Hand-over after Tuesday's visit to a university robotics group

They study how a machine learns to turn objects within its grasp, and want a tendon-driven robot hand, right-handed, soft wherever it touches things, with its own stand. Similar groups are asking too; plan on 10 a year.

**Daily work.** Palm up and sloping 20 degrees down to the fingers, it rolls a ball of 65 mm and 58 g for hours, indoors and dry. Their cameras follow the ball, so no touch sensing. Each finger must bend at the knuckle independently of the part beyond it. The thumb must swing across the palm, spread and bend. Fingers needn't spread. Flat hand to fist: under 1 second.

**Strength.** It must hold 10 kg hanging in a five-finger grasp, fingers down; for that they take the hand off its stand and bolt it to their own frame. On the stand, the palm must bear the same weight.

**Size.** Human scale: at most 220 mm from heel to middle fingertip and 100 mm across the palm. Behind the wrist, the hand without its stand must stay within 140 mm wide, 140 high and 170 long, cables aside, or it blocks the side cameras.

**Bench.** The palm sits 200 to 300 mm up, with room beneath it for a tray that catches dropped balls. The foot may cover 550 x 220 mm. The bench has two M8 threads, 200 mm apart. One person carries the lot: 5 kg at most.

**Connections.** Their supply gives 12 V and 15 A; control is by USB. Both leads must unplug without dismantling. They want a switch on the hand that cuts the motors.

**Upkeep.** Their students must be able to tighten slack tendons with hex keys.

We build research robots to order. At this volume no hard tooling will be made, and one technician assembles each hand.

**Design reasoning**

## What the brief turns into

Four fingers with two independent bends and a thumb with three motions make 11 driven axes. The end joint of each digit can follow the joint before it.

- **Hanging load.** 10 kg is 98 N. Counting the thumb as half a finger, each finger takes 98 / 4.5 = 22 N; I size the thumb for as much. It acts 17 mm beyond the middle joint, where the flexor has a lever of 6.3 mm at a right-angle bend: 22 x 17 / 6.3 = 59 N in the cord.
- **Ball.** 0.57 N on the very tip of a stretched index finger, 108 mm from the knuckle, gives 0.062 N m.
- **Stand.** 98 N on the palm acts 246 mm in front of the post's axis: 24 N m.

## Where sixteen motors go

I choose a bus servo of 20 x 34 x 26 mm with its horn: 23 g, 1.0 N m at stall, 0.2 N m lasting, 420 deg/s. It contains its driver and encoder.

| Choice | Alternative | Why it loses |
|---|---|---|
| Servos behind the wrist | In the palm | Sixteen take 283 cm³; a palm of 100 x 80 x 30 mm holds 240 |
| 16 servos | One per tendon, 22 | A third 44 mm tier makes the box 184 mm long; 19.8 A at stall |
| 16 servos | One per axis, 11 | The outer tendons also cross the knuckle, and no drum pair fits both joints |
| Rolling finger joints | Pins in bushes | A 4.5 mm bush would block the extensor, 2.2 mm behind the axis |
| Flexor drum, 5 mm to the cord's middle | 10.5 mm | Holding 59 N takes 0.38 N m even with friction's help |
| Short legs, bolted down | Loose stand | At the full 220 mm depth, only about a tenth of margin against tipping |

The count of 16 comes from cord lengths. Over the knuckle's 95 degrees a flexor gives up 10.2 mm and an extensor takes 6.1, a ratio of 0.60. Over the outer joints it is 11.8 and 9.7, or 0.82. A shared spool would be 2.3 mm wrong after one knuckle bend. So each digit's outer flexor and extensor get a servo each (10). The four knuckles and two thumb hinges get one servo each, with two drums of 10 and 6 mm (6). That makes 22 tendons.

The servos sit on four faces of two racks, eight per tier, round a 28 mm square core for the leads.

## Joints that roll

Each finger joint is two printed cylinders, 5 mm in radius at the knuckle and 4 mm beyond. Crossed aramid ligaments hold them 3.5 mm each side of the middle, which leaves the middle free for tendons. Each cylinder takes half the angle. The tendons leave over 2 mm lips, which are placed at the knuckle to give the 0.60 ratio. Square lugs on the backs meet when the joint is straight, and give a pose to zero against. A cord over the back of the middle joint and the palm side of the end joint couples them at 0.71 over the full bend.

The thumb's root has two pinned hinges. Four cords for the joints beyond must cross the first axis, and slits of constant radius keep their lengths predictable. Steel tubes, 3 mm, run in plain bushes in reamed seats.

## Pull and speed at a flexor

The servo pulls at 5 mm, so 59 N needs 0.30 N m without friction. Friction of 0.15 over the cord's bends leaves about 0.6 of the pull at the middle finger and 0.33 at the thumb. Friction helps while holding: 0.30 x 0.6 = 0.18 N m. It hurts while lifting: 0.48 to 0.90 N m, below stall.

A fist takes 10.2 + 11.8 = 22 mm of cord. At 5 mm and 420 deg/s that is 0.6 s; the thumb's 24 mm takes 0.65 s.

## Twenty-two cords through one wrist

On plain pins, taut cords slide together and rub. So each tendon has its own half-round groove: nine on the upper cross pin, five of the nine on its twin below, four on each side sleeve. Grooved pins in the heel turn the cords of the thumb, index and little finger.

At stall the upper pin takes 680 N across 28 mm. As one central load, 680 x 28 / 4 on a 4.4 mm root gives 570 MPa. That calls for hardened steel.

## Materials and how they are made

| Pieces | Material | Process | What it asks of the shape |
|---|---|---|---|
| Finger bones | PLA | Printed on their sides | Layers follow the rolling faces; grooves widen outward |
| Palm | PLA | Printed standing on its heel | Cord ways run upward |
| Thumb links | PLA | Printed, seats reamed | Round seats for bushes |
| Racks, plates, covers, spools, struts | PETG | Printed | Spool grooves slope on one side; PETG takes the motors' warmth better than PLA |
| Pad, sleeves, tip caps | Silicone | Cast | Stretches on; pad and caps have locating studs |
| Cross pins | Stainless 420 | Turned, hardened to 50 HRC, tumbled | Radius at the collar |
| Heel pins, side sleeves | Stainless 303 | Turned, tumbled | Rounded groove edges |
| Post, foot bar, legs | Aluminium 6063-T6 profile | Sawn; tapped or drilled | Stock 40 x 40 section |
| Distribution board | FR4 | Printed circuit | Four screws |

Servos, bushes, screws, inserts, switch, USB adapter, cord, plugs, sling and shackle are bought. Nothing needs hard tooling if the silicone is cast in printed moulds, which are still to be drawn.

## Power and leads

Sixteen servos draw 14.4 A at stall. A 15 A main fuse and the stop switch in the back plate come first, then six branches fused at 3 A, each with at most three servos (2.7 A). Leads hang in loops 30 mm deep, so a servo is plugged before it snaps into its rack. The supply and USB leads pass through the side window and run down a slot of the post.

## The stand

Legs of 160 mm end before the palm begins, which leaves the tray's space free. The palm lies 66 mm beyond their tips. The stand's 24 N acts 154 mm behind the tips and the hand's 11 N about 55 mm, so loose it would tip at about 4.3 / 0.066 = 65 N. Two M8 bolts through the foot bar, 200 mm apart like the bench's threads, carry the rest: (98 x 0.066 - 4.3) / 0.18 = 12 N. A printed wedge sets the 20 degrees.

## Building and tightening

The technician stacks base, rear rack, middle plate, front rack, front plate and struts, then fits the back plate. The fingers are laced to the palm, the palm is screwed to the struts, and each tendon is led to its spool and knotted. The covers close the box, and the hand is then bolted to the wedge on its stand.

With the covers off, the six two-drum spools are tightened at one screw each. A ring with 14 teeth below and 13 recesses above takes up 2π x 6 / (14 x 13) = 0.21 mm a step. The other ten tendons are tightened by their own servos.

## Check against the brief

| Target | Verdict |
|---|---|
| 220 mm long, 100 mm wide | Met: 196 and 87 mm over the pad |
| 140 x 140 x 170 mm behind the wrist | Met: 120 x 119 x 147 with the switch |
| Independent bends, thumb motions | Met: 11 driven axes |
| Soft wherever it touches | Missed in places: palm, finger segments and tips are padded, and so is the thumb's base bone, whose 23.5 mm shaft would otherwise meet things bare; it wears the 17.5 mm sleeve of a middle bone. But the rolling faces and the thumb's root are bare PLA. They need thin silicone webs, whose drag on the joints, and pinching where the bones close in a fist, are to be tested |
| Fist in under 1 s | Met unloaded, 0.65 s; to be tested with a ball |
| Hold 10 kg hanging | To be tested: 0.18 of 0.2 N m at the outer flexors, but 0.30 if friction is absent; what the servos of the knuckles and thumb hinges must hold in this grasp is still to be worked out. The hand bolts to the group's frame by the back plate's four M4 inserts, 56 x 44 mm apart: (98 + 11) / 4 = 27 N each if evenly loaded. An overheated servo or the stop switch would drop the load, so a slack sling, sized for the fall below, ties it to the group's frame |
| 98 N on the palm | Post at 4.5 MPa, about 230 N on each loaded insert in the back plate; prints to be tested |
| Ball for hours | To be tested for heat and cord wear: of about 0.05 N m each, the index knuckle's servo must give 0.028 and the thumb's spread 0.040; see below |
| Palm 200 to 300 mm up, 20 degrees | Met: 257 mm |
| Foot 550 x 220 mm, tray space | Met: 480 x 200 mm |
| 5 kg | Met by estimate, about 3.6 kg, or 4.2 with 0.6 allowed for sling and shackle; to be weighed |
| 12 V, 15 A, USB, unplugging, motor switch | Met but for unplugging USB: 14.4 A at stall; the grip on the USB plug, which ends 36 mm inside the window and above its edge, is to be tested, and if fingers can't reach it, a short extension must bring the socket to the window |
| Tightening with hex keys | Met for the six two-drum spools; the other ten tendons need no tool, only their servos. Open for the five coupling cords, which are only knotted: each needs a clamp screw |

**Weak spots.**

- Raising the ball on a stretched index finger needs 0.062 N m. The lasting pull gives 20 N x 5 mm, of which friction leaves about 0.05. The outer flexor must hold the middle joint with 0.57 x 60 / 5 = 6.8 N; it crosses the knuckle at 5 mm too and carries 0.034 N m there, which leaves 0.028 to the knuckle's own servo.
- The thumb's spread needs 0.057 N m and has about 0.05. The thumb's next joint stands at 48 degrees to the spread's axis, so its flexor holds 6.8 x cos 48° = 4.6 N. At 3.6 mm from that axis this carries 0.017 N m, and 0.040 is left.
- Both are far below stall, and holding is easier than raising, but the thumb's margin hangs on the guessed friction, and heating over hours must be measured.
- The cords run without liners. How fast cords and printed ways wear is open; a run over hours must show it before release, and if the cords cut in, the ways need wider bores with liners.

## A load that can fall and joints that are still bare

A polyester round sling rated for 1 t goes in the box, with a shackle of the same rating. It is looped round the load and the group's frame, never round the hand, and has at most 20 mm of slack once the fingers hold. The 10 kg then fall with 98 x 0.02 = 2 J. If half a metre of sling stretches only 1% at its 9.8 kN, its stiffness is 2 MN/m, and the catch takes 98 + √(2 x 2 x 2,000,000) = 2,900 N. Choked round the load, the sling is still good for 7.8 kN. The frame must bear the 2,900 N too; the manual, still to be written, must say so and allow no hanging load without the sling.

The model that follows lacks the sling and shackle, the webs and the coupling cords' clamp screws. The webs' thickness and their hold on the bones have to be worked out before the tests, and they hold up its release.

design.py (build123d, millimetres) builds the pieces and their assembly, and ends with product, the parts list, where each made piece names the folder of its shop programs. Its other words: bodies: what moves as one, the first standing still; joins: how the copies of a body hold; joints: a tree, each at 0 in the pose drawn; stops: copies that meet at the end of a range; couples: gears, screws, belts and cables; cables: drawn only; order: each copy with the way it comes from, and how far; show: about six seconds of the product at work; stands: false if it is held, hung or bolted down; mounted: what a wall, door or bench holds; yearly: how many are made in a year; spec: the ratings, loads, sizes and flows of such a product; drives: what moves each axis; tools: tool points with their payload. Part 1 of 3:

FILE: design.py
"""Faive Hand: a five-fingered, tendon-driven hand with rolling-contact joints, on its stand."""
import functools
import math
from collections import namedtuple

from build123d import *


# ---- Stand: 40 x 40 profile with 8 mm slots
PROFILE, PROFILE_R, PROFILE_CORE = 40, 4, 6.8
SLOT, SLOT_LIP, SLOT_DEEP, SLOT_WIDE = 8, 4.5, 12.2, 20.6
POST_X, POST_L, CROSS_L, LEG_L, LEG_Y = 180, 360, 480, 160, 150
FRAME_BORE, FRAME_HOLE, FRAME_SEAT = 15, 9, 13  # counterbores for the M8 frame screws
BENCH_Y = 100  # two M8 bolts through the foot bar hold the stand down on its bench
GUSSET, GUSSET_W, GUSSET_T, GUSSET_HOLE = 40, 36, 5, 22
TILT, HAND_Z = 20, 292

# ---- Motor box. Its frame: origin in the front plate's face, x to the rear, y to the thumb, z to the palm side
BOX = Pos(0, 0, HAND_Z) * Rot(0, -TILT, 0)
BODY = (60, 60, 59.5, 22)  # half width at the top and at the bottom, half height, corner radius
NOSE, NOSE_L = (48, 57.5, 52.5, 16), 36
COVER_WALL, COVER_PLAY, COVER_END, SEAM_Z = 2, 0.3, 95, -33
VENT_X, VENT_PITCH, VENTS, VENT_L, VENT_W = 40, 12.3, 4, 48, 5
COVER_SCREWS = [(x, y) for x in (32, 82) for y in (-52.5, 52.5)]
LIP_SCREWS = [(91.5, y) for y in (-20, 20)]
PLATE, RACK_L = 4, 40
TIER = PLATE + RACK_L
BASE_X, BASE_FLOOR, BASE_WALL, BASE_END = 2 * TIER, 5, 3, 133
BACK_X, BACK_WALL = 140, 3
WINDOW_X, WINDOW_Z = 99.5, 33
LUG_L, LUG_W, LUG_H = 13, 12, 9
LUG_BAR = 1.5  # a bar of this height joins each pair of lugs, behind the board
LUG_SCREWS = [(BASE_END - LUG_L / 2, y) for y in (-53, 53)]
LUG_SEAT = WINDOW_Z + 11
TOP_WINDOW = (126, 20, 14, 24)  # x, y, length, width
CORE = 28  # the cable way down the middle of the pack
TIES = [(s * 35.5, z) for s in (-1, 1) for z in (30, 21.5, -38.5)]
TIE_SINK = 2
SPARE_HOLES = {1.6: [(50, -21), (47, -21), (45, -30), (44, -34), (44, -38)], 3.4: [(31, -13), (16, -29)]}  # unused, on both sides of the front plate
RIM_TAB, RIM_TAB_Y, RIM_NOTCH, RIM_NOTCH_AT = (11, 3), 28.5, (4, 10), (47.5, 26)  # the lower cover's two tabs lie in the plate's rim, whose sides are notched too
WEDGE_FLANGE, WEDGE_SIZE, WEDGE_GRIP = 10, (72, 64), 8
POST_SLEEVE, POST_WASHER = (6.4, 11), (6.4, 18, 1.6)  # they keep the post screws' pull off the plastic
WEDGE_SCREWS = [(y, z) for y in (-28, 28) for z in (-22, 22)]
POST_SCREWS = (318, 290)  # heights on the post, less the foot
M2_HOLE, M3_HOLE, M4_HOLE, M6_HOLE = 2.4, 3.4, 4.5, 6.6
PILOT_2, PILOT_3 = 1.7, 2.3  # for thread-forming screws
INSERTS = {2: 3, 3: 4, 4: 6}  # thread: length of the heat-set insert

# ---- Servo: Dynamixel XC330. Origin on the horn's axis, in the face of the case
SERVO_L, SERVO_W, SERVO_H, SERVO_AXIS = 34, 20, 23, 9.5
SERVO_MID = SERVO_L / 2 - SERVO_AXIS
SERVO_HOLES, SERVO_BORE, SERVO_BORE_DEEP = (30, 16), 1.6, 3.5  # case and horn have plain holes for 2 mm thread-forming screws
HORN_D, HORN_H, HORN_PCD = 16, 3, 12
SOCKET_X, SOCKET_Y, PLUG = 10.5, 7, (9.5, 3.8, 6.5)  # JST EH, three pins at 2.5 mm
FACE, SERVO_PITCH, POCKET_PLAY, END_PLAY = 40, 21.5, 0.2, 0.1
RIB, RAIL = 8, 8  # the racks' end ribs and corner rails
HOOK_W, HOOK_T, HOOK_HEAD, BARB, HOOK_SLIT = 8, 1.6, 1.2, 0.7, 0.6  # the snap hooks that hold the servos and the adapter
TOP, NEAR, BOTTOM, FAR = 0, 90, 180, 270  # faces of the pack

# ---- Spools, measured from the servo's face
SPOOL_D, SPOOL_FOOT, SPOOL_STEP, SPOOL_TOP, CAP_D = 23.5, 1.8, 6.2, 10.2, 15
DRUMS = {"flat": (10, 8), "flexor": (4.5, 8), "large": (9.5, 3.8), "small": (5.5, 9.5)}  # radius and level of each groove
SPOOL_LIP, SPOOL_HUB = 1.2, 9.4  # height of a groove's inner flange, radius of a flat spool's hub
FLEXOR_GROOVE, SCREW_SEAT, SCREW_BORE = 1.8, 4.2, 3.9  # a flexor's groove takes two turns; seat and counterbore of the short horn screws
# A vernier ring couples the tension drum to its base spool. Turning both on by one tooth, against each other, takes up 0.21 mm of cord
TEETH, TOOTH, TOOTH_H, TOOTH_PLAY = (14, 13), (4.4, 6.5), 0.6, 0.1  # counts under the ring and under the drum, radii, height
RING_TOP, DRUM_TOP, DRUM_WELL = 7.8, 11.5, (3.2, 2.8)  # place and diameter of the well for the drum's knot
DRUM_WASHER, WELL_ANGLE = (2.2, 5, 0.3), 135
TENDON, CORD, CORD_BEND = 1, 0.8, 2.6  # driven tendons, ligament and coupling cord
RUN_HOLE, KNOT_HOLE, THIN_HOLE, PLATE_HOLE = 1.6, 1.4, 1.2, 2  # for a running cord, before a tendon's knot, before a coupling cord's, in the plates
PLATE_LIP = (4, 3.6, 1.6)  # radius, depth and width of the lip over which a tendon leaves the front plate

# job, face, tier, place across the face, turned end for end, tendons.
# A tendon: name, drum, side of the drum, place in the middle plate, hole in the front plate (across, out).
Servo = namedtuple("Servo", "job face tier across turned tendons")
SERVOS = [
    Servo("thumb swing", TOP, 0, SERVO_PITCH, False, [("out", "small", 1, None, (31, 47.5)), ("in", "large", -1, None, (12, 43.5))]),
    Servo("middle MCP", TOP, 0, 0, True, [("out", "small", 1, None, (7.3, 47.5)), ("in", "large", -1, None, (-8, 43.5))]),
    Servo("ring MCP", TOP, 0, -SERVO_PITCH, False, [("out", "small", 1, None, (-14.3, 47.5)), ("in", "large", -1, None, (-29.5, 43.3))]),
    Servo("index flexor", TOP, 1, SERVO_PITCH, False, [("in", "flexor", -1, 15, (10.8, 47.5))]),
    Servo("middle flexor", TOP, 1, 0, True, [("in", "flexor", -1, -8, (-10.8, 47.5))]),
    Servo("ring flexor", TOP, 1, -SERVO_PITCH, False, [("in", "flexor", -1, -28, (-32.3, 46.8))]),
    Servo("index extensor", BOTTOM, 0, -SERVO_PITCH, True, [("out", "flat", -1, None, (-22, 45))]),
    Servo("index MCP", BOTTOM, 0, 0, False, [("out", "small", 1, None, (6.2, 47.5)), ("in", "large", -1, None, (-10, 43.5))]),
    Servo("ring extensor", BOTTOM, 0, SERVO_PITCH, True, [("out", "flat", 1, None, (22, 45))]),
    Servo("middle extensor", BOTTOM, 1, 0, False, [("out", "flat", 1, 10, (9.8, 47.5))]),
    Servo("thumb spread", FAR, 0, 0, False, [("out", "small", -1, None, (-6.2, 46.5)), ("in", "large", 1, None, (17, 43.5))]),
    Servo("thumb flexor", FAR, 1, 24, False, [("in", "flexor", -1, 17.5, (12.3, 49))]),
    Servo("thumb extensor", FAR, 1, 0, False, [("out", "flat", -1, -10, (-9.8, 46.6))]),
    Servo("little MCP", NEAR, 0, 0, False, [("out", "small", -1, None, (-12.3, 49)), ("in", "large", 1, None, (6.2, 44.3))]),
    Servo("little extensor", NEAR, 1, -24, False, [("out", "flat", 1, -13.5, (-17, 43.5))]),
    Servo("little flexor", NEAR, 1, 0, False, [("in", "flexor", 1, 7, (9.8, 46.6))]),
]
STALL, LASTING, FREE_SPEED = 1.0, 0.2, 420  # N m, N m, degrees a second
PAYLOAD, BALL = 10, 0.058  # kg: in a power grasp, and the ball that it rolls
WRIST_PULL = 680  # N: the closing tendons of the palm side, where they turn into the wrist, with all their servos stalled
FRICTION = 0.15  # of the braided polyethylene cord on steel pins and printed lips

# ---- Electrics
BOARD_SIZE, BOARD_T, BOARD_X, BOARD_AT = (56, 64), 1.6, 130, (14, -4)
BOARD_HOLES = [(x, y) for x in (-24, 24) for y in (-28, 28)]
BRANCHES = [(7 * k - 24, -5) for k in range(6)]  # bus headers on the board
BRANCH_SERVOS = [(11, 12, 9), (6, 7, 8), (0, 1, 2), (3, 4, 5), (10, 13), (14, 15)]  # places in SERVOS; each branch stays in one tier
ADAPTER_HEADER, SWITCH_BLOCK, BLOCK_PITCH = (-10, 24), (22, 0), 5.08
INLET, INLET_H, SUPPLY_PLUG = (28.5, 16.5), 2.7, (10.2, 5.2, 7)  # the mouth of the XT30 socket, which faces the side window, and what stands out of its plug
SERVICE_LOOP, FEED_LOOP = 30, (100, -32)  # slack, so that a servo or the back plate is plugged outside before it goes in
HEADER_H, LEAD, POWER_LEAD, PIN_PITCH, PLUG_GRIP = 8, 1.2, 2.8, 2.5, 0.04
SADDLE_Y, USB_SADDLE_Z, SADDLE_L, SADDLE_GRIP = -40, 28, 5, 0.2  # the two cables are pushed into sprung saddles
ADAPTER, ADAPTER_AT, ADAPTER_HOOKS = (48, 18, 14.6), (17, 44.5), 28  # U2D2, a closed case
SWITCH_AT = (-32, -44)
ROCKER_SWITCH_L = 31  # rim length, in front of the panel
ROCKER_SWITCH_W = 14  # rim width
ROCKER_SWITCH_RIM = 2  # rim thickness
ROCKER_SWITCH_CUT_L = 28.5  # cut-out length
ROCKER_SWITCH_CUT_W = 11  # cut-out width
ROCKER_SWITCH_PANEL_MIN = 0.8  # thinnest panel
ROCKER_SWITCH_PANEL_MAX = 2.5  # thickest panel
ROCKER_SWITCH_DEPTH = 20  # body depth behind the panel's front, without the tabs
ROCKER_SWITCH_TILT = 10  # tilt of the rocker to either side
ROCKER_SWITCH_TAB_W = 6.3  # width of the push-on tabs
ROCKER_SWITCH_TAB_L = 9  # length of the tabs
ROCKER_SWITCH_TABS = [[0, 0], [10, 0]]  # tabs' places, x and y
FERRITE_D, FERRITE_L, USB_D = 17, 30, 3.5
SUPPLY_D = 5  # two cores of 1.5 mm2
FERRITE_ENDS = ((112, -79, -34), (141, -85, -38))

# ---- Wrist
WRIST_L, WRIST_Z, STRUT_Y = 30, -2, 14
STRUT_FOOT, STRUT_HEAD = (11, 44), (8, 22)  # thickness and height at each end
STRUT_SOLE, STRUT_LEG, STRUT_TAB, STRUT_WINDOW = 4, 7, 8, 24
FOOT_BAR_H, HEAD_BAR, BAR_PLAY = 11, (3, 3.2), 0.2  # the two bars that reach across to the other strut
STRUT_HOLES, SPARE_D = [(3, 12), (11, 11)], 1.6
STRUT_SCREWS = [(STRUT_Y - STRUT_TAB / 2, z) for z in (-16, 16)]
TONGUE, TONGUE_PLAY = (11, 6, 14), 0.15  # length, thickness and height in the heel
SIDE_GUIDE, CROSS_GUIDE = (-20.5, 17), (-27, 6)
SIDE_PIN, CROSS_PIN = (3, 28), (4, 40)  # the knurled side pins are pressed into reamed holes, the cross pins lie in blind ones
GUIDE_SEAT, KNURL_L, CROSS_PLAY = 2.98, 4, 0.4
# On every guide each tendon has a half-round groove of its own, wide where it passes aslant
NARROW, WIDE, RIB_R, GUIDE_CHAMFER = 1.2, 1.6, 0.15, 0.3  # widths of the grooves; radius on their edges
NARROW_PITCH, WIDE_PITCH = 1.5, 2
CROSS_COLLAR, SHOULDER_R, COLLAR_PLAY = (6, 20), 0.6, 0.3  # diameter and length of a cross pin's grooved part; radius at its foot; its room under the strut's bar
SIDE_SLEEVE, SLEEVE_PLAY = (3.1, 6, 12), 0.2  # bore, diameter and length; its room at each end, in the strut's window
CROSS_GROOVES = [(WIDE_PITCH * k, WIDE) for k in range(-4, 5)]  # place from the middle, width
SIDE_GROOVES = [(NARROW_PITCH * (k - 1.5), NARROW) for k in range(4)]
# The grooves that each face's tendons take, in the order of their holes in the front plate, so that none crosses another
WRIST_GROOVES = {TOP: CROSS_GROOVES, BOTTOM: [CROSS_GROOVES[k] for k in (0, 1, 2, 3, 5)], NEAR: SIDE_GROOVES, FAR: SIDE_GROOVES}

# ---- Digits. A bone's frame: origin on its base roller, x toward the tip, z to the palm side
MCP_R, PIP_R = 5, 4  # rolling radii; the end joints roll like the middle ones
MCP_RANGE, PIP_RANGE, COUPLING = 95, 110, 0.71
BONE_W, BONE_TOP, RIDGE_W, KNUCKLE_W, KNUCKLE_TOP = 12, 7.5, 5, 13, 8
MIDDLE_L, TIP_L = 34, 26  # from contact line to contact line, or to the tip
MIDDLE_SPAN = MIDDLE_L - 2 * PIP_R
SET_BACK, DIP_SET_BACK = 3.5, 0.8  # where the guide block ends behind the axis of a middle and of an end joint
# A cord leaves a bone over a round lip. Each guide is where that lip begins: toward the joint and toward the palm side, from the roller's axis.
# The knuckle's extensor travels 0.6 of its flexor's way at every angle, as the two drums of their spool do
FLEXOR, KNUCKLE_EXTENSOR, EXTENSOR, COUPLER = (-5, 5), (1.3, -3.25), (1.8, -2.2), (-2, 4.1)
LIP_R, MOUTH_W, MOUTH_H, WAY_Y = 2, 2.3, 1.4, 0.3  # a mouth takes two cords side by side
STOP_W = 4  # the lugs that meet when a joint is straight
LIGAMENT_Y, GROOVE_W, GROOVE_DEEP = 3.5, 1.2, 1.1
FLANK, TUNNEL_W, TAIL_HOLE = 0.75, 3.1, 1.4  # grooves widen by FLANK for each millimetre of depth, so that they print lying
CLAMP_X, CLAMP_Y, CLAMP_Z = -10.5, 4.3, 6  # ligament screws
KNOT_X, KNOT_D, TIE_D, TIE_X, DIMPLE = 11, 3.2, 2, 20.5, 0.5
KNUCKLE_KNOTS, KNOT_SLOT, KNOT_FORK = (15, 1.6, 0.6), 4.5, 9  # a knuckle's two knots lie between the running cords' ways
COUPLING_KNOT = (-8.5, 0.6, 0.6)  # from the axis of the middle joint
PROXIMAL_SLEEVE_X, MIDDLE_SLEEVE_X, MIDDLE_SLEEVE_L, CAP_X, CAP_WALL = 5, 5, 17.5, 4, 2
STRETCH, CAP_KEY = 0.25, (10.5, 4, 0.8)  # the silicone's undersize; place, diameter and depth of a cap's two studs
Finger = namedtuple("Finger", "knuckle fan roll length mcp pip")
FINGERS = {
    "index": Finger((-106, 32.8, -26.4), 0, 6, 48, 33, 47),
    "middle": Finger((-110, 10, -28.8), 0, 2, 52, 32, 51),
    "ring": Finger((-108, -13.4, -26.8), -5, -3, 48, 41, 49),
    "little": Finger((-99, -36.5, -22.6), -3, -3, 43, 44, 33),
}
FINGER_DROOP = 6

# ---- Thumb. Its base frame: x along the first hinge, -y outward
THUMB = Pos(-42.3, 26, 11.3) * Rot(0, 0, 155) * Rot(0, 45, 0)
SWING, SPREAD, THUMB_MCP = 92, -53, 54
SWING_RANGE, SPREAD_RANGE = (10, 130), (-55, 35)
FORK, FORK_R, HINGE_PLAY = (2, 7, 24, 27.5), 5, 0.3  # faces of the two lugs along the hinge
CROSS_X, CROSS_REACH, CROSS_T, HUB_W, HUB_R = 16.7, 15, 12.6, 5.6, 6
THUMB_L, THUMB_TWIST, NECK = 40.5, -42, (7, 13)
THUMB_SPAN = THUMB_L - PIP_R
HUB_GROOVES = {"in": 5.5, "out": 3.1}  # radii, in the ratio of the spool's two drums
SWING_LANES, SPREAD_LANES = {"in": 8.9, "out": 11.2}, {"in": 1.2, "out": -1.2}
# The cords that cross the first hinge: radius of the slit's floor, side of the axis. The two spread cords share a spool, so they pass on opposite sides
SLIT_PITCH, SLITS = 2.1, {("extensor", "out"): (2.4, 1), ("spread", "out"): (2.4, -1), ("flexor", "in"): (2.4, 1), ("spread", "in"): (4.3, 1)}
LINK_WELL, HUB_WELL, WELL_D = (9.5, -5.2), (6.2, 0), 2.4  # for the knots of the swing and spread cords
BUSH, SWING_BUSH_L, SPREAD_BUSH_L = (3, 4.5), 3, 5  # ISO 3547, in a seat reamed H7
BUSH_PLAY, BUSH_GRIP = 0.03, 0.04  # its bore (E10) once it is pressed in, and its oversize before
AXLE = (2.1, 2.99)  # a steel tube, 3 h9, that the screw, set with thread lock, clamps against its insert

# ---- Palm: sections across x, from the little finger's side over the palm side and back
PALM = [
    (-30, [(-27, -3), (-20, 9), (0, 10), (17, 9), (23, 6)], [(23, -12), (10, -14), (-10, -14), (-27, -12)]),
    (-38, [(-31, -3), (-21, 9), (0, 9.5), (17, 7), (24, 3)], [(24, -15), (10, -19), (-10, -19), (-31, -15)]),
    (-52, [(-36.5, -6), (-25, 0), (0, -4), (18, -7), (30, -9)], [(30, -22), (12, -26), (-12, -25), (-36.5, -19.5)]),
    (-63, [(-39.5, -9), (-27, -7.5), (0, -11), (20, -12.5), (36, -12)], [(36, -26), (12, -29), (-12, -27.5), (-39.5, -22.5)]),
    (-74, [(-42.5, -11), (-28, -11.5), (0, -14.5), (22, -15), (40, -13.5)], [(40, -28.5), (12, -31), (-12, -29.5), (-42.5, -26)]),
]
PALM_END = PALM[-1][0]
CLEFTS = [((-55, 15), 17, 26), ((-55, -0.5), -4, 3), ((-55, -16.5), -28, -17.5)]  # between the base bones
FUNNEL = [(-30, 25, -10.7, 5.8), (-31.3, 24.7, -10.2, 4.2), (-38, 21.6, -16.3, 2), (-41.8, 20.4, -17, 1.4), (-44.5, 20.4, -17, -2.5),
          (-44.6, 20.4, -17, -9), (-48, 16, -13.5, -12.7)]  # x, width, floor, roof; it ends in a gable, which prints without support
# Where a finger's two ducts pass MOUTH_X: y, heights of the flexors' and of the extensors', rise of their entries
MOUTH_X, MOUTHS = -48, {"index": (13.6, -13, -17.8, 2.3), "middle": (3.6, -11.7, -16, 4.2), "ring": (-3.6, -11.7, -16, 4.2), "little": (-14.1, -5.2, -9.7, 2.7)}
CHANNEL, CHANNEL_Z = (2.4, 2), -3.1  # two cords lie side by side under its flat roof; height of the extensors' in a base bone
CHANNEL_BEND, CHANNEL_ENTRY = 15, 7.5  # radius of its bends, run of its entry
FLARED, FLARE = ("index", "little"), (2.8, 3.8)  # these fingers' ducts open wide, for two cords that leave a heel pin one above the other
HEEL_PIN, HEEL_PIN_AT, GLUE_PLAY = (5, 21), (-39.5, 9.8, 2.5), 0.1  # the cords of the thumb, index and little finger turn round two grooved steel pins
HEEL_GROOVES = [(2 + NARROW_PITCH * k, NARROW) for k in range(6)] + [(12 + WIDE_PITCH * k, WIDE) for k in range(4)]  # place from the pin's inner end, width
HEEL_CORDS = {1: ["thumb swing in", "thumb swing out", "thumb extensor out", "thumb spread out", "thumb flexor in", "thumb spread in",
                  "index flexor in", "index MCP in", "index MCP out", "index extensor out"],
              -1: [None, "little flexor in", "little MCP in", None, "little MCP out", "little extensor out"]}  # groove by groove, on each side
THUMB_MOUTH = [(-40.7, 8.5, 2.3), (-40.7, 8.5, -7.9), (-43.6, 8.5, -7.9), (-42.5, 8.5, 0.5)]  # behind the pin
THUMB_EDGE, EDGE_RELIEF = (-41.6, 11, -2.8), (1.6, 1.6, 10)  # blunts the edge between the thumb's way and the pin's seat
THUMB_WAY = THUMB * Rot(-43, 0, 0)  # x along the first hinge, y from there toward the heel pin
THUMB_WALL, THUMB_WINDOW = 13.5, [(5.3, -1.3), (18.8, -3.6), (18.8, 0.5), (5.3, 1.6)]  # y and outline of the wall at which the thumb's way ends
# The thumb's cords come aslant to the first hinge. Each passes that wall in an eye of its own, whose bend turns it into the plane of its groove
EYE_Y, EYE_ROWS, EYE_BEND = 10, (0.8, -2.2), 5  # place of the bends, heights that neighbours take in turn, radius
EYE_ENTRY, EYE_SHIFT = 7, 0.2  # run before the bend; an eye lies this far beside its cord, which bears on the inside of the bend
THENAR, THENAR_TOP = [(-31, 11), (-43.5, 11), (-52.5, 16.4), (-50, 22), (-31, 22)], (-42, 6.8)  # roofs the thumb's way and the socket beside it; it slopes from that edge on
HEEL_SCREWS = [(-36, s * (STRUT_Y + TONGUE[1] / 2)) for s in (-1, 1)]
HEEL_SEAT = -12
PAD = [
    (-31, [(-29.5, -4), (-21, 11), (0, 12), (17, 11), (26, 4)]),
    (-38, [(-33.3, -4), (-22, 12), (0, 12.7), (17, 10), (27, 2)]),
    (-46, [(-36.7, -6), (-24, 8), (0, 5.5), (18, 2.5), (30.5, -5)]),
    (-54, [(-39.3, -7.5), (-26, 2.5), (0, -1.8), (19, -4.5), (34, -10)]),
    (-63, [(-41.8, -10), (-28, -3.5), (0, -7.5), (21, -8.5), (38.5, -12)]),
    (-72, [(-44.3, -11.5), (-30, -7.5), (0, -11), (24, -10.5), (41.5, -13)]),
    (-81, [(-45, -13.5), (-31, -10), (0, -13.5), (25, -12), (42.2, -14.5)]),
    (-90, [(-45, -16), (-31, -13), (0, -16), (25, -14.5), (42.2, -17)]),
]
PAD_EDGE = [(-31.5, 8), (-42, 9.5), (-52, 15.3), (-61, 23), (-66.5, 30)], [(-81, 43), (-82, 37), (-86.5, 21), (-88.5, 0), (-85, -19), (-79, -34), (-75.5, -46)]
PAD_HEM = [(-25, -8), (-43, -15.5), (-46, -19.5), (-66, -22), (-95, -24)]
PAD_BACK, PAD_BAND = 1.6, [(PALM_END, -5), (PALM_END, -50), (-33, -50), (-53, -5)]  # its band round the back of the palm
PAD_STUDS, PAD_STUD_D = [(-46, -32.6, -11), (-70.8, 37.3, -20)], 3.5  # the floors of two pockets in the palm's flanks, which the pad's studs fill

UP = (Align.CENTER, Align.CENTER, Align.MIN)
DOWN = (Align.CENTER, Align.CENTER, Align.MAX)
CUT = Mode.SUBTRACT


# ---------------------------------------------------------------- Frames
def at(place, *point):
    return (place * Pos(*point)).position


def along(place, *way):
    return at(place, *way) - place.position


def facing(point, way, x_dir=None):
    return Plane(point, x_dir=x_dir, z_dir=way).location


def polar(radius, angle):
    return radius * math.cos(math.radians(angle)), radius * math.sin(math.radians(angle))


def bore(a, b, d):
    a, b = Vector(a), Vector(b)
    return Solid.make_cylinder(d / 2, (b - a).length, Plane(a, z_dir=b - a))


def tube(corners, d, radius=CHANNEL_BEND):
    """A cord's way, with its bends rounded."""
    with BuildPart() as way:
        with BuildLine():
            FilletPolyline(*corners, radius=radius)
        with BuildSketch(Plane(Vector(corners[0]), z_dir=Vector(corners[1]) - Vector(corners[0]))):
            Circle(d / 2)
        sweep()
    return way.part


def knuckle_frame(name):
    finger = FINGERS[name]
    return Pos(*finger.knuckle) * Rot(0, 0, 180 - finger.fan) * Rot(0, FINGER_DROOP, 0) * Rot(-finger.roll, 0, 0)


def base_bone_length(name):
    return PALM_END - FINGERS[name].knuckle[0] + 3


def way_z(guide, d=RUN_HOLE):
    """The height of a bore whose roof lies just clear of a cord in that guide."""
    return guide[1] + TENDON / 2 + 0.1 - d / 2


def knuckle_guide(side):
    return FLEXOR if side == "in" else KNUCKLE_EXTENSOR


def channel(name, side):
    """The corners of the way of a finger's flexors ("in") or extensors ("out"), from the funnel to the knuckle."""
    frame, z = knuckle_frame(name), way_z(FLEXOR, CHANNEL[1]) if side == "in" else CHANNEL_Z
    y, high, low, rise = MOUTHS[name]
    mouth, root = Vector(MOUTH_X, y, high if side == "in" else low), at(frame, -base_bone_length(name), 0, z)
    back = Vector(mouth.X - root.X, mouth.Y - root.Y).normalized()
    return [mouth + back * CHANNEL_ENTRY + Vector(0, 0, rise), mouth, root, at(frame, knuckle_guide(side)[0] - 1, 0, z)]


def servo_frame(servo):
    x = PLATE + servo.tier * TIER + RACK_L / 2 + (SERVO_MID if servo.turned else -SERVO_MID)
    return Rot(servo.face, 0, 0) * Pos(x, servo.across, FACE) * Rot(0, 0, 180 * servo.turned)


CROSS_LINK = THUMB * Rot(-SWING, 0, 0)
THUMB_HUB = CROSS_LINK * Pos(CROSS_X, -CROSS_REACH, 0) * Rot(0, 0, SPREAD - 90)
TWIST, BACKWARD = Rot(THUMB_TWIST, 0, 0), Rot(0, 0, 180)
THUMB_SLEEVE = THUMB_HUB * TWIST * Pos(THUMB_SPAN - 5 - MIDDLE_SLEEVE_L, 0, 0)  # the thumb's base bone wears a middle sleeve
HEEL_PINS = {s: facing((HEEL_PIN_AT[0], s * HEEL_PIN_AT[1], HEEL_PIN_AT[2]), (0, 0, -1)) for s in (1, -1)}
STRUTS = [Pos(0, 0, WRIST_Z) * Rot(turn, 0, 0) for turn in (0, 180)]
BOARD = facing((BOARD_X, *BOARD_AT), (-1, 0, 0), (0, -1, 0))
INLET_PLACE = BOARD * facing((*INLET, BOARD_T + INLET_H), (1, 0, 0), (0, 1, 0))
ADAPTER_PLACE = facing((BOARD_X, *ADAPTER_AT), (-1, 0, 0), (0, -1, 0))
SUPPLY_SADDLE = facing((INLET_PLACE.position.X, SADDLE_Y, INLET_PLACE.position.Z), (-1, 0, 0), (0, -1, 0))
USB_SADDLE = facing((BOARD_X - ADAPTER[2] / 2, SADDLE_Y, USB_SADDLE_Z), (-1, 0, 0), (0, 0, -1))
SWITCH_PLACE = facing((BACK_X, *SWITCH_AT), (1, 0, 0), (0, 1, 0))


# ---------------------------------------------------------------- Bones
def waist(plane, grow=0.0):
    """The section of every finger bone: flat sides and back, and a ridge that holds the flexor way."""
    w, ridge, slant = BONE_W / 2 + grow, RIDGE_W / 2 + 0.4 * grow, PIP_R + 0.4 * grow
    with BuildSketch(plane) as section:
        Polygon((-w, -PIP_R - grow), (w, -PIP_R - grow), (w, slant), (ridge, BONE_TOP + grow), (-ridge, BONE_TOP + grow), (-w, slant), align=None)
    return section.sketch


def flank(radius, flexion, top):
    """Where the flank leaves the roller, just past the last line of contact, and where it reaches the top."""
    angle = flexion / 2 + 3
    x, z = polar(radius, angle)
    return (x, z), (x - (top - z) * math.tan(math.radians(angle)), top)


TAIL_Z = PIP_R - GROOVE_DEEP + TAIL_HOLE / 2 - 0.1


def groove_section(floor, depth):
    """Corners (across, out) of a groove whose floor lies at floor."""
    w, flare = GROOVE_W / 2, FLANK * abs(depth)
    return [(-w, floor), (w, floor), (w + flare, floor + depth), (-w - flare, floor + depth)]


def ligament_grooves(rollers, x0, x1):
    """The ligament is laced through a tunnel round each roller; its tails lie in a groove on the back and in a bore on the palm side."""
    with BuildPart() as grooves:
        for y in (-LIGAMENT_Y, LIGAMENT_Y):
            for x, radius in rollers:
                with BuildSketch(Plane((x, y, 0), (0, 1, 0), (1, 0, 0))):
                    Polygon(*groove_section(radius - GROOVE_DEEP, GROOVE_DEEP + 0.3), align=None)
                revolve(axis=Axis((x, 0, 0), (0, 1, 0)))
            with BuildSketch(Plane((x0, y, 0), (0, 1, 0), (1, 0, 0))):
                Polygon(*groove_section(GROOVE_DEEP - PIP_R + 0.05, -2.2)[::-1], align=None)
                with Locations((0, TAIL_Z)):
                    Circle(TAIL_HOLE / 2)
            extrude(amount=x1 - x0)
    return grooves.part


def tunnel_mouths(x, radius, x0, x1, inner=LIGAMENT_Y - TUNNEL_W / 2):
    """Opens the roofs of a roller's two tunnels from x0 to x1, where they would run out thin."""
    with BuildPart() as mouths:
        with BuildSketch(Plane.XZ.offset(inner)):
            Polygon((x0, 1), (x1, 1), (x1, BONE_TOP + 1), (x0, BONE_TOP + 1), align=None)
            with Locations((x, 0)):
                Circle(radius + 0.2, mode=CUT)
        extrude(amount=LIGAMENT_Y + TUNNEL_W / 2 - inner)
        mirror(about=Plane.XZ)
    return mouths.part


def tie_holes(x):
    """Each joins a ligament's two tails, which are knotted there."""
    return [bore((x, y, -BONE_TOP), (x, y, BONE_TOP + 1), TIE_D) for y in (-LIGAMENT_Y, LIGAMENT_Y)]


def dimples(x, d, length=0.0, width=BONE_W, deep=DIMPLE):
    with BuildPart() as pair:
        with BuildSketch(*[Plane.XZ.offset(s * width / 2) for s in (-1, 1)]):
            with Locations((x, 0)):
                SlotOverall(length, d) if length else Circle(d / 2)
        extrude(amount=deep, both=True)
    return pair.part


def stop_lug(radius, *tail):
    """A square corner on the back of a roller, between its grooves; it meets the other bone's when the joint is straight."""
    with BuildPart() as lug:
        with BuildSketch(Plane.XZ):
            Polygon((0, 0), *tail, (0, -radius), (radius, -radius), (radius, 0), align=None)
        extrude(amount=STOP_W / 2, both=True)
    return lug.part


def mouth(guide, flexion, depth=1.5):
    """The slot in which a cord leaves for a joint that lies toward +x. Its roof is a round lip, which the cord wraps as the joint bends."""
    (x, z), turn = guide, flexion / 2 + 3
    roof = z + TENDON / 2
    with BuildPart() as slot:
        with BuildSketch(Plane.XZ):
            with BuildLine():
                lip = CenterArc((x, roof + LIP_R), LIP_R, -90, turn)
                flare = PolarLine(lip @ 1, 2 * LIP_R, turn)
                Polyline(flare @ 1, (2 * MCP_R, (flare @ 1).Y), (2 * MCP_R, roof - MOUTH_H), (x - depth, roof - MOUTH_H), (x - depth, roof), lip @ 0)
            make_face()
        extrude(amount=MOUTH_W / 2, both=True)
    return slot.part


def before_middle_joint(span):
    """The two mouths at a middle joint, and the pocket that holds the coupling cord's knot behind a bore of its own."""
    x, y, z = COUPLING_KNOT
    cuts = [mouth(FLEXOR, PIP_RANGE), mouth(EXTENSOR, PIP_RANGE), bore((x, y - KNOT_D / 2 - 0.4, z), (x, BONE_W, z), KNOT_D),
            bore((EXTENSOR[0] - 1, WAY_Y, EXTENSOR[1] - 0.2), COUPLING_KNOT, THIN_HOLE)]
    return [cut.moved(Pos(span, 0, 0)) for cut in cuts]


def phalanx(span, radius, flexion, set_back, tie_x):
    """A bone between two rollers, with the flexor's guide block behind the far one."""
    leave, crest = flank(radius, flexion, BONE_TOP)
    with BuildPart() as bone:
        with BuildSketch(Plane.XZ):
            Circle(radius)
            with Locations((span, 0)):
                Circle(PIP_R)
            Polygon((0, 0), (0, -PIP_R), (span, -PIP_R), (span, PIP_R), (span - set_back, PIP_R), (span - set_back - 0.5, BONE_TOP),
                    (-crest[0], crest[1]), (-leave[0], leave[1]), align=None)
        extrude(amount=BONE_W / 2, both=True)
        with BuildSketch(Plane.YZ.offset(-radius)):  # the ridge's two slopes
            with Locations((0, PIP_R)):
                Polygon((BONE_W / 2, 0), (BONE_W / 2, BONE_W / 2), (0, BONE_W / 2), align=None)
            mirror(about=Plane.YZ)
        extrude(amount=span + 2 * radius, mode=CUT)
        tail = [(0.2 - PROXIMAL_SLEEVE_X, -PIP_R)] if radius > PIP_R else []
        add([stop_lug(radius, *tail).moved(BACKWARD), stop_lug(PIP_R).moved(Pos(span, 0, 0))])
        add(ligament_grooves([(0, radius), (span, PIP_R)], 1, span - 1), mode=CUT)
        add([tunnel_mouths(0, radius, -radius, 4.6 - radius), tunnel_mouths(span, PIP_R, span - min(set_back, 3), span + PIP_R)], mode=CUT)
        if radius > PIP_R:
            add(tunnel_mouths(0, radius, -radius, 2.8, LIGAMENT_Y + 0.4), mode=CUT)
        add([dimples(0, 4.6), dimples(span, 2.4), *tie_holes(tie_x)], mode=CUT)
    return bone.part


def knuckle_anchor(side):
    """The bore from the knuckle's mouth to the knot of its flexor ("in") or extensor ("out")."""
    x, y, z = KNUCKLE_KNOTS
    if side == "in":
        return (KNOT_FORK - 0.7, -WAY_Y, way_z(FLEXOR)), (x, -y, z)
    return (1 - KNUCKLE_EXTENSOR[0], WAY_Y, way_z(KNUCKLE_EXTENSOR)), (x, y, z)


EXTENSOR_RISE = (6, -WAY_Y, way_z(EXTENSOR))  # where the running extensor has come up from the knuckle's mouth


def proximal_bone(length):
    span = length - MCP_R - PIP_R
    with BuildPart() as bone:
        add(phalanx(span, MCP_R, MCP_RANGE, SET_BACK, TIE_X))
        add([mouth(FLEXOR, MCP_RANGE, KNOT_FORK + FLEXOR[0]).moved(BACKWARD), mouth(KNUCKLE_EXTENSOR, MCP_RANGE).moved(BACKWARD)], mode=CUT)
        add(before_middle_joint(span), mode=CUT)
        add(bore((KNOT_FORK - 0.5, WAY_Y, way_z(FLEXOR)), (span + FLEXOR[0] - 1, WAY_Y, way_z(FLEXOR)), RUN_HOLE), mode=CUT)
        add(tube([(1 - KNUCKLE_EXTENSOR[0], -WAY_Y, way_z(KNUCKLE_EXTENSOR)), EXTENSOR_RISE, (span + EXTENSOR[0] - 1, *EXTENSOR_RISE[1:])], RUN_HOLE), mode=CUT)
        for side in ("in", "out"):
            add(bore(*knuckle_anchor(side), KNOT_HOLE), mode=CUT)
        with BuildSketch(Plane.XZ):  # the slot for the knuckle's knots
            with Locations((KNUCKLE_KNOTS[0] + (KNOT_SLOT - KNOT_D) / 2, KNUCKLE_KNOTS[2])):
                SlotOverall(KNOT_SLOT, KNOT_D)
        extrude(amount=BONE_W, both=True, mode=CUT)
    return bone.part


def make_finger_proximal_bone():
    return proximal_bone(FINGERS["index"].length)


def make_long_finger_proximal_bone():
    return proximal_bone(FINGERS["middle"].length)


def make_short_finger_proximal_bone():
    return proximal_bone(FINGERS["little"].length)


COUPLING_WAY = [(3.5, WAY_Y, way_z(EXTENSOR)), (MIDDLE_SPAN - 6, 0, way_z(COUPLER))]  # from the back to the palm side
DIP_RANGE = COUPLING * PIP_RANGE


def make_finger_middle_bone():
    with BuildPart() as bone:
        add(phalanx(MIDDLE_SPAN, PIP_R, PIP_RANGE, DIP_SET_BACK, MIDDLE_SPAN / 2))
        add([mouth(FLEXOR, PIP_RANGE, 0.5).moved(BACKWARD), mouth(EXTENSOR, PIP_RANGE, EXTENSOR[0] + COUPLING_WAY[0][0] + 0.5).moved(BACKWARD)], mode=CUT)
        add([mouth(guide, DIP_RANGE).moved(Pos(MIDDLE_SPAN, 0, 0)) for guide in (COUPLER, EXTENSOR)], mode=CUT)
        add(bore((0.2 - FLEXOR[0], 0, way_z(FLEXOR, KNOT_HOLE)), (KNOT_X, 0, way_z(FLEXOR, KNOT_HOLE)), KNOT_HOLE), mode=CUT)
        add(bore((COUPLING_WAY[0][0], -WAY_Y, way_z(EXTENSOR)), (MIDDLE_SPAN + EXTENSOR[0] - 1, -WAY_Y, way_z(EXTENSOR)), RUN_HOLE), mode=CUT)
        add([bore(*COUPLING_WAY, RUN_HOLE), bore(COUPLING_WAY[1], (MIDDLE_SPAN + COUPLER[0] - 1, 0, way_z(COUPLER)), RUN_HOLE)], mode=CUT)
        with Locations(*[(x, 0, FLEXOR[1] - 2.5) for x in (KNOT_X, COUPLING_WAY[1][0])]):  # wells for the flexor's knot and to feed the coupling cord
            Cylinder(KNOT_D / 2, 6, align=UP, mode=CUT)
    return bone.part


def tip_core(grow=0.0):
    """The end of the tip bone, which its cap is stretched over."""
    end = TIP_L - PIP_R - CAP_WALL + grow
    with BuildPart() as core:
        w, ridge = BONE_W / 2 - 2 + grow, RIDGE_W / 2 - 1 + grow
        with BuildSketch(Plane.YZ.offset(end), mode=Mode.PRIVATE) as point:
            Polygon((-w, -2 - grow), (w, -2 - grow), (w, 1), (ridge, 3 + grow), (-ridge, 3 + grow), (-w, 1), align=None)
        loft([waist(Plane.YZ.offset(CAP_X - 1), grow), waist(Plane.YZ.offset(KNOT_X + 2), grow), point.sketch], ruled=True)
        add(dimples(*CAP_KEY[:2], width=BONE_W + 2 * grow, deep=CAP_KEY[2]), mode=CUT)
    return core.part


def make_finger_tip_bone():
    leave, crest = flank(PIP_R, DIP_RANGE + 10, BONE_TOP)
    with BuildPart() as bone:
        with BuildSketch(Plane.XZ):
            Circle(PIP_R)
            Polygon((0, 0), (0, -PIP_R), (CAP_X, -PIP_R), (CAP_X, BONE_TOP), (-crest[0], crest[1]), (-leave[0], leave[1]), align=None)
        extrude(amount=BONE_W / 2, both=True)
        extrude(waist(Plane.YZ.offset(-PIP_R)), amount=PIP_R + CAP_X, mode=Mode.INTERSECT)
        add([tip_core(), stop_lug(PIP_R).moved(BACKWARD)])
        add([ligament_grooves([(0, PIP_R)], 1, KNOT_X), tunnel_mouths(0, PIP_R, -PIP_R, 0.3)], mode=CUT)
        for guide, d in ((COUPLER, THIN_HOLE), (EXTENSOR, KNOT_HOLE)):
            add(mouth(guide, DIP_RANGE).moved(BACKWARD), mode=CUT)
            add(bore((1 - guide[0], 0, way_z(guide, d)), (KNOT_X, 0, way_z(guide, d)), d), mode=CUT)
        with Locations((KNOT_X, 0, 0)):  # well for the knots
            Cylinder(KNOT_D / 2, 20, mode=CUT)
        add([dimples(0.6, 2.4, 4.2), *tie_holes(CAP_X + 2.5)], mode=CUT)
    return bone.part


THUMB_WAYS = {"in": [(NECK[0] - 1, HUB_GROOVES["out"] + 0.7, SPREAD_LANES["out"]), *[at(TWIST, x, 0, way_z(FLEXOR)) for x in (NECK[1] + 4, THUMB_SPAN + FLEXOR[0] - 1)]],
              "out": [(NECK[0] - 1, -4.3, SPREAD_LANES["in"]), *[at(TWIST, x, -WAY_Y, way_z(EXTENSOR)) for x in (NECK[1] + 4, THUMB_SPAN + EXTENSOR[0] - 1)]]}
SPREAD_ENDS = {"in": (NECK[0] - 1.5, 4.6), "out": polar(HUB_GROOVES["out"] + 0.6, -55)}  # where the spread cords leave their grooves for the well


def make_thumb_base_bone():
    with BuildPart() as shaft:
        with BuildSketch(Plane.XZ):
            with Locations((THUMB_SPAN, 0)):
                Circle(PIP_R)
            Polygon((NECK[1], -PIP_R), (THUMB_SPAN, -PIP_R), (THUMB_SPAN, PIP_R), (THUMB_SPAN - SET_BACK, PIP_R),
                    (THUMB_SPAN - SET_BACK - 0.5, BONE_TOP), (NECK[1], BONE_TOP), align=None)
        extrude(amount=BONE_W / 2, both=True)
        extrude(waist(Plane.YZ), amount=THUMB_L, mode=Mode.INTERSECT)
        add(stop_lug(PIP_R).moved(Pos(THUMB_SPAN, 0, 0)))
        add(ligament_grooves([(THUMB_SPAN, PIP_R)], NECK[1] + 1.5, THUMB_SPAN - 1), mode=CUT)
        with Locations(*[((NECK[1] + THUMB_SPAN - SET_BACK) / 2, y, TAIL_Z) for y in (-LIGAMENT_Y, LIGAMENT_Y)]):  # this bone's tails lie open under its sleeve
            Box(THUMB_SPAN - NECK[1] - SET_BACK - 3, TAIL_HOLE + 0.1, BONE_TOP, align=UP, mode=CUT)
        add([dimples(THUMB_SPAN, 2.4), *tie_holes(NECK[1] + 7)], mode=CUT)
        add(before_middle_joint(THUMB_SPAN), mode=CUT)
    with BuildPart() as bone:
        with BuildSketch():
            Circle(HUB_R)
            Rectangle(NECK[0], 2 * HUB_R - 1, align=(Align.MIN, Align.CENTER))
        extrude(amount=HUB_W / 2, both=True)
        w, h = HUB_R - 0.5, HUB_W / 2
        with BuildSketch(Plane.YZ.offset(NECK[0]), mode=Mode.PRIVATE) as root:
            Polygon((-w, -h), (w - 1, -h), (w, 1 - h), (w, h - 1), (w - 1, h), (-w, h), align=None)
        loft([root.sketch, waist(Plane.YZ.offset(NECK[1])).moved(TWIST)], ruled=True)
        add(shaft.part.moved(TWIST))
        for side, radius in HUB_GROOVES.items():
            with BuildSketch(Plane.XY.offset(SPREAD_LANES[side])):
                Rectangle(2 * NECK[0] - 1, 2 * HUB_R + 2)
                Circle(radius, mode=CUT)
                if side == "in":
                    Rectangle(NECK[0], 8, align=(Align.MIN, Align.CENTER), mode=CUT)
                else:  # this groove ends early on one side, so that its cord stays wrapped
                    Polygon((0, 0), (2.4, 0), (2.4, -8), (NECK[0], -8), (NECK[0], radius), (0, radius), align=None, mode=CUT)
            extrude(amount=GROOVE_W / 2, both=True, mode=CUT)
            end, well = Vector(*SPREAD_ENDS[side], SPREAD_LANES[side]), Vector(*HUB_WELL, SPREAD_LANES[side])
            add(bore(end - (well - end).normalized() * 0.5, well, KNOT_HOLE), mode=CUT)
        for way in THUMB_WAYS.values():
            add(tube(way, RUN_HOLE), mode=CUT)
        with Locations(HUB_WELL):
            Cylinder(WELL_D / 2, HUB_W + 2, mode=CUT)
        Cylinder(BUSH[1] / 2, HUB_W, mode=CUT)
    return bone.part


CROSS_ENDS = (FORK[1] + HINGE_PLAY, FORK[2] - HINGE_PLAY)
SLIT_X = {cord: CROSS_X + SLIT_PITCH * (k - 1.5) for k, cord in enumerate(SLITS)}
SWING_ENDS = {"in": (-2.6, 5.2), "out": (-2.6, -2.7)}  # where the swing cords leave their grooves for the well


def make_thumb_cross_link():
    r, gap = CROSS_T / 2, HUB_W / 2 + HINGE_PLAY
    with BuildPart() as link:
        with BuildSketch():
            with Locations((CROSS_X, -CROSS_REACH)):
                Circle(4.6)
            Polygon((CROSS_ENDS[0], 0), (CROSS_ENDS[0], -r), (CROSS_X - 4.1, -CROSS_REACH - 2), (CROSS_X + 4.4, -CROSS_REACH - 1.2), (CROSS_ENDS[1], -r), (CROSS_ENDS[1], 0), align=None)
        extrude(amount=r, both=True)
        add(bore((CROSS_ENDS[0], 0, 0), (CROSS_ENDS[1], 0, 0), CROSS_T))
        with Locations((CROSS_X, HUB_R + 0.8 - CROSS_REACH, 0)):  # the fork for the base bone
            Box(30, 20, 2 * gap, align=(Align.CENTER, Align.MAX, Align.CENTER), mode=CUT)
        with Locations((CROSS_X, -4.5, 0)):  # room in which the four cords spread
            Box(10, 5, 4, align=(Align.CENTER, Align.MAX, Align.CENTER), mode=CUT)
        for cord, (floor, s) in SLITS.items():
            with BuildSketch(Plane.YZ.offset(SLIT_X[cord])):
                corners = [(-5.4, 0), (0, 0), (3 if s > 0 else -1.5, -8), (8, -8), (8, 8), (-2, 8), (-5.4, 3)]
                Polygon(*[(y, s * z) for y, z in corners][::s], align=None)
                Circle(floor, mode=CUT)
            extrude(amount=0.55, both=True, mode=CUT)
        for side, radius in HUB_GROOVES.items():
            with BuildSketch(Plane.YZ.offset(SWING_LANES[side])):
                with Locations((2.5, 0)):
                    Rectangle(11, 16)
                Circle(radius, mode=CUT)
            extrude(amount=GROOVE_W / 2, both=True, mode=CUT)
            y, z = SWING_ENDS[side]
            add(bore((SWING_LANES[side], y + 0.4, z), (*LINK_WELL, 0.7 * z), KNOT_HOLE), mode=CUT)
        with Locations(LINK_WELL):
            Cylinder(WELL_D / 2, CROSS_T, mode=CUT)
        add(bore((CROSS_ENDS[0], 0, 0), (CROSS_ENDS[1], 0, 0), BUSH[0] + 0.2), mode=CUT)
        add([bore((x, 0, 0), (x + way * SWING_BUSH_L, 0, 0), BUSH[1]) for x, way in zip(CROSS_ENDS, (1, -1))], mode=CUT)
        with Locations((CROSS_X, -CROSS_REACH, 0)):  # for the axle and its insert
            Cylinder(BUSH[0] / 2, CROSS_T, mode=CUT)
    return link.part

def base_bone(name):
    """A finger's fixed bone, with the knuckle's roller at its end."""
    length = base_bone_length(name)
    leave, crest = flank(MCP_R, MCP_RANGE, KNUCKLE_TOP)
    with BuildPart() as bone:
        with BuildSketch(Plane.XZ):
            Circle(MCP_R)
            Polygon((0, 0), leave, crest, (-length, KNUCKLE_TOP), (-length, -MCP_R), (0, -MCP_R), align=None)
        extrude(amount=KNUCKLE_W / 2, both=True)
        fillet([e for e in bone.edges().filter_by(Axis.Y) if abs(e.center().X - crest[0]) < 0.01], 8)
        chamfer([e for f in bone.faces().filter_by(Axis.Y) for e in f.edges() if e.center().X > 1 - length], 0.5)
        with BuildSketch(*[Plane.XZ.offset(s * LIGAMENT_Y) for s in (-1, 1)]):
            Circle(MCP_R + 0.3)
            Polygon((0, 0), (MCP_R + 1, MCP_R - 1), (MCP_R + 1, 10), (CLAMP_X, 10), (CLAMP_X, CLAMP_Z), (-MCP_R, CLAMP_Z), (-3, CLAMP_Z - 0.3), (-3, 0), align=None)
            Rectangle(3.8, MCP_R + 1, align=(Align.MAX, Align.MAX))
            Circle(MCP_R - GROOVE_DEEP, mode=CUT)
        extrude(amount=GROOVE_W / 2, both=True, mode=CUT)
        add(stop_lug(MCP_R))
        add([mouth(guide, MCP_RANGE) for guide in (FLEXOR, KNUCKLE_EXTENSOR)], mode=CUT)
        for s in (-1, 1):  # seats of the ligament screws
            with Locations((CLAMP_X, s * CLAMP_Y, CLAMP_Z)):
                Cylinder(2.2, 3, align=UP, mode=CUT)
                Cylinder(PILOT_2 / 2, 7, align=DOWN, mode=CUT)
                with Locations((0, s * 2, 0)):
                    Box(4.4, 4, 3, align=UP, mode=CUT)
        add(dimples(-1, 2.4, 5, KNUCKLE_W), mode=CUT)
    return bone.part


def section_face(x, points):
    return Face(Wire.make_polygon([(x, y, z) for y, z in points]))


def thumb_fork():
    with BuildPart() as fork:
        with BuildSketch(Plane.YZ.offset(FORK[0])):
            Circle(FORK_R)
            Polygon(polar(FORK_R, 170), (-4, -9), (4, -16), (12, -12), (11, -5), polar(FORK_R, 35), align=None)
        extrude(amount=FORK[3] - FORK[0])
        with BuildSketch(Plane.YZ.offset(FORK[0])):  # buttress to the heel
            Polygon((-3.5, -3), (-4, -9), (4, -16), (12, -12), (11, -5), (5, -1.5), align=None)
        with BuildSketch(Plane.YZ.offset(-6)):
            Polygon((-1, -10), (-1, -12), (4, -14), (9, -12), (8, -10), (4, -9.5), align=None)
        loft(ruled=True)
    return fork.part


def duct(name, side):
    corners = channel(name, side)[::-1]
    with BuildPart() as way:
        with BuildLine():
            FilletPolyline(*corners, radius=CHANNEL_BEND)
        with BuildSketch(Plane(corners[0], along(knuckle_frame(name), 0, 1, 0), corners[1] - corners[0])):
            Rectangle(*CHANNEL)
        sweep()
        if name in FLARED:
            for corner, size in ((corners[-1], FLARE), (corners[-2], [v - 0.2 for v in CHANNEL])):
                with BuildSketch(Plane(corner, Vector(0, 0, 1).cross(corners[-1] - corners[-2]), corners[-1] - corners[-2])):
                    Rectangle(*size)
            loft(ruled=True)
    return way.part


def hinge_groove(part, side):
    """Where a thumb's cord passes the first hinge: place along it, radius of the cord's middle, side of the axis."""
    if part == "swing":
        return SWING_LANES[side], HUB_GROOVES[side] + TENDON / 2 + 0.1, 1 if side == "in" else -1
    floor, passes = SLITS[part, side]
    return SLIT_X[part, side], floor + TENDON / 2 + 0.05, passes


THUMB_CORDS = [*[("swing", side) for side in SWING_LANES], *SLITS]  # in their order along the first hinge and along the heel pin


def eye(part, side):
    """The corners of a thumb cord's way through its eye: from its groove in the heel pin, round the bend, to its groove in the cross link."""
    k, (lane, radius, sense) = THUMB_CORDS.index((part, side)), hinge_groove(part, side)
    bend, hub = at(THUMB_WAY, lane, EYE_Y, EYE_ROWS[k % 2]), THUMB * facing((0, 0, 0), (1, 0, 0), (0, 1, 0))
    heel = at(HEEL_PINS[1], *polar(HEEL_PIN[0] / 2, tangent_angle(HEEL_PINS[1], bend, HEEL_PIN[0] / 2, -1)), HEEL_GROOVES[k][0])
    return [bend + (heel - bend).normalized() * EYE_ENTRY, bend, at(hub, *polar(radius, tangent_angle(hub, bend, radius, sense)), lane)]


def thenar():
    x, top = THENAR_TOP
    with BuildPart() as boss:
        with BuildSketch(Plane.XY.offset(top)):
            Polygon(*THENAR[::-1], align=None)
        extrude(amount=-16)
        split(bisect_by=Plane((x, 0, top), z_dir=(-1, 0, 1)), keep=Keep.BOTTOM)
    return boss.part


def pad_studs():
    return [bore((x, y, z), (x, y + math.copysign(3, y), z), PAD_STUD_D) for x, y, z in PAD_STUDS]


def make_palm():
    with BuildPart() as palm:
        loft([section_face(x, top + back) for x, top, back in PALM], ruled=True)
        with BuildSketch():
            for apex, y0, y1 in CLEFTS:
                Polygon((apex[0], apex[1] - 0.8), (apex[0], apex[1] + 0.8), (PALM_END - 1, y1), (PALM_END - 1, y0), align=None)
        extrude(amount=-40, mode=CUT)
        add([base_bone(name).moved(knuckle_frame(name)) for name in FINGERS])
        add(thumb_fork().moved(THUMB))
        add(thenar())
        with BuildSketch(Plane(THUMB * Plane.YZ.offset(FORK[1]).location)):  # room for the cross link's swing
            Circle(CROSS_T / 2 + 0.8)
            Polygon((0, 0), (0, -CROSS_T / 2 - 0.8), (-20, -CROSS_T / 2), (-20, 20), (20, 20), (20, 11), polar(CROSS_T / 2 + 0.8, -42), align=None)
        extrude(amount=FORK[2] - FORK[1], mode=CUT)
        for x0, x1, d in ((0, FORK[1] + 1, BUSH[0] + 0.2), (FORK[2] - 1, FORK[3] + 1, BUSH[0])):  # for the axle and for its insert
            add(bore(at(THUMB, x0, 0, 0), at(THUMB, x1, 0, 0), d), mode=CUT)
        loft([section_face(x, [(-w / 2, f), (w / 2, f), (w / 2, r), (-w / 2, r)]) for x, w, f, r in FUNNEL], ruled=True, mode=CUT)
        add([duct(name, side) for name in FINGERS for side in ("in", "out")], mode=CUT)  # from the funnel to the knuckles
        loft([Face(Wire.make_polygon(THUMB_MOUTH)), Face(Wire.make_polygon([at(THUMB_WAY, x, THUMB_WALL, z) for x, z in THUMB_WINDOW]))], ruled=True, mode=CUT)
        add([tube([p + along(THUMB, EYE_SHIFT, 0, 0) for p in eye(*cord)], RUN_HOLE, EYE_BEND) for cord in THUMB_CORDS], mode=CUT)
        with Locations(*HEEL_PINS.values()):
            Cylinder((HEEL_PIN[0] + GLUE_PLAY) / 2, HEEL_PIN[1] + 5, align=UP, mode=CUT)
        with Locations(THUMB_EDGE):
            Box(*EDGE_RELIEF, mode=CUT)
        add(pad_studs(), mode=CUT)
        for x, y in HEEL_SCREWS:  # sockets for the struts' tongues
            with Locations((-WRIST_L, y, WRIST_Z)):
                Box(TONGUE[0] + 0.2, TONGUE[1] + 2 * TONGUE_PLAY, TONGUE[2] + 2 * TONGUE_PLAY, align=(Align.MAX, Align.CENTER, Align.CENTER), mode=CUT)
            add([bore((x, y, WRIST_Z), (x, y, HEEL_SEAT), M3_HOLE), bore((x, y, HEEL_SEAT), (x, y, -30), 6)], mode=CUT)
    return palm.part


# ---------------------------------------------------------------- Silicone
def cushion(x, half, low, high, back_r, palm_r):
    with BuildSketch(Plane.YZ.offset(x)) as section:
        with Locations((0, (low + high) / 2)):
            Rectangle(2 * half, high - low)
        fillet(section.vertices().group_by(Axis.Y)[0], back_r)
        fillet(section.vertices().group_by(Axis.Y)[-1], palm_r)
    return section.sketch


def sleeve_skin(length):
    """A barrel, fullest on the palm side."""
    with BuildPart() as skin:
        loft([cushion(0, 7.3, -5.3, 8.4, 2.2, 5), cushion(length / 2, 8.4, -5.9, 9.8, 3.2, 6.2), cushion(length, 7.3, -5.3, 8.4, 2.2, 5)])
    return skin.part


def sleeve(length):
    with BuildPart() as part:
        add(sleeve_skin(length))
        extrude(waist(Plane.YZ.offset(-1), -STRETCH), amount=length + 2, mode=CUT)
    return part.part


def sleeve_length(name):
    return FINGERS[name].length - MCP_R - PIP_R - PROXIMAL_SLEEVE_X - 5


def make_proximal_sleeve():
    return sleeve(sleeve_length("index"))


def make_long_proximal_sleeve():
    return sleeve(sleeve_length("middle"))


def make_short_proximal_sleeve():
    return sleeve(sleeve_length("little"))


def make_middle_sleeve():
    return sleeve(MIDDLE_SLEEVE_L)


CAP = [(CAP_X, 7.5, -5.3, 8.6, 2.4, 5), (9, 8, -5.4, 9.6, 2.8, 6), (13.5, 7.9, -5.3, 9.5, 3, 6.4), (17, 7.4, -4.9, 8.5, 3.2, 6.2),
       (19.8, 6.3, -4.1, 6.8, 3, 5.2), (21.3, 4.8, -3, 4.9, 2.5, 3.9), (TIP_L - PIP_R, 3, -1.6, 3, 1.5, 2.2)]
STRAP_W, STRAP_Z, STRAP_T = 5.5, -8.6, 1.3


def cap_skin():
    with BuildPart() as skin:
        loft([cushion(*row) for row in CAP])
        with BuildSketch(Plane.YZ.offset(CAP_X)):  # the loop on the back
            Polygon((-6.6, -4), (-4.4, STRAP_Z), (4.4, STRAP_Z), (6.6, -4), align=None)
        extrude(amount=STRAP_W)
        with BuildSketch(Plane.YZ.offset(14)):  # the window over the nail
            with Locations((0, -4.5)):
                RectangleRounded(5, 7, 1)
        extrude(amount=12, mode=CUT)
    return skin.part


def cap_room():
    with BuildPart() as room:
        with BuildSketch(Plane.YZ.offset(CAP_X - 1)):
            Polygon((-4.3, -5.7), (-3.5, STRAP_Z + STRAP_T), (3.5, STRAP_Z + STRAP_T), (4.3, -5.7), align=None)
        extrude(amount=STRAP_W + 1.5)
        add(tip_core(-STRETCH))
    return room.part


def make_finger_tip_cap():
    with BuildPart() as cap:
        add(cap_skin())
        add(cap_room(), mode=CUT)
    return cap.part


@functools.cache
def pad_skin():
    sections = []
    for x, row in PAD:
        top = [Vector(x, y, z) for y, z in row]
        feet = [Vector(x, p.Y, -45) for p in (top[-1], top[0])]
        crown = Edge.make_spline(top, tangents=[(0, 0, 1), (0, 0, -1)])
        sections.append(Wire([crown, Edge.make_line(top[-1], feet[0]), Edge.make_line(*feet), Edge.make_line(feet[1], top[0])]))
    heel, knuckles = PAD_EDGE
    with BuildPart() as skin:
        add(Solid.make_loft(sections))
        with BuildSketch():
            with BuildLine():
                Spline(*heel)
                Polyline(heel[-1], (heel[-1][0] - 1, knuckles[0][1]), knuckles[0])
                Spline(*knuckles)
                Polyline(knuckles[-1], (heel[0][0], knuckles[-1][1]), heel[0])
            make_face()
        extrude(amount=50, both=True, mode=Mode.INTERSECT)
    return skin.part


PAD_ROWS = [(-20, *PALM[0][1:]), *PALM, (-100, *[[(y, z - 4) for y, z in side] for side in PALM[-1][1:]])]


@functools.cache
def pad_core():
    """The palm's sections, drawn on past both ends of the pad."""
    with BuildPart() as core:
        loft([section_face(x, top + back) for x, top, back in PAD_ROWS], ruled=True)
        add(pad_studs(), mode=CUT)
    return core.part
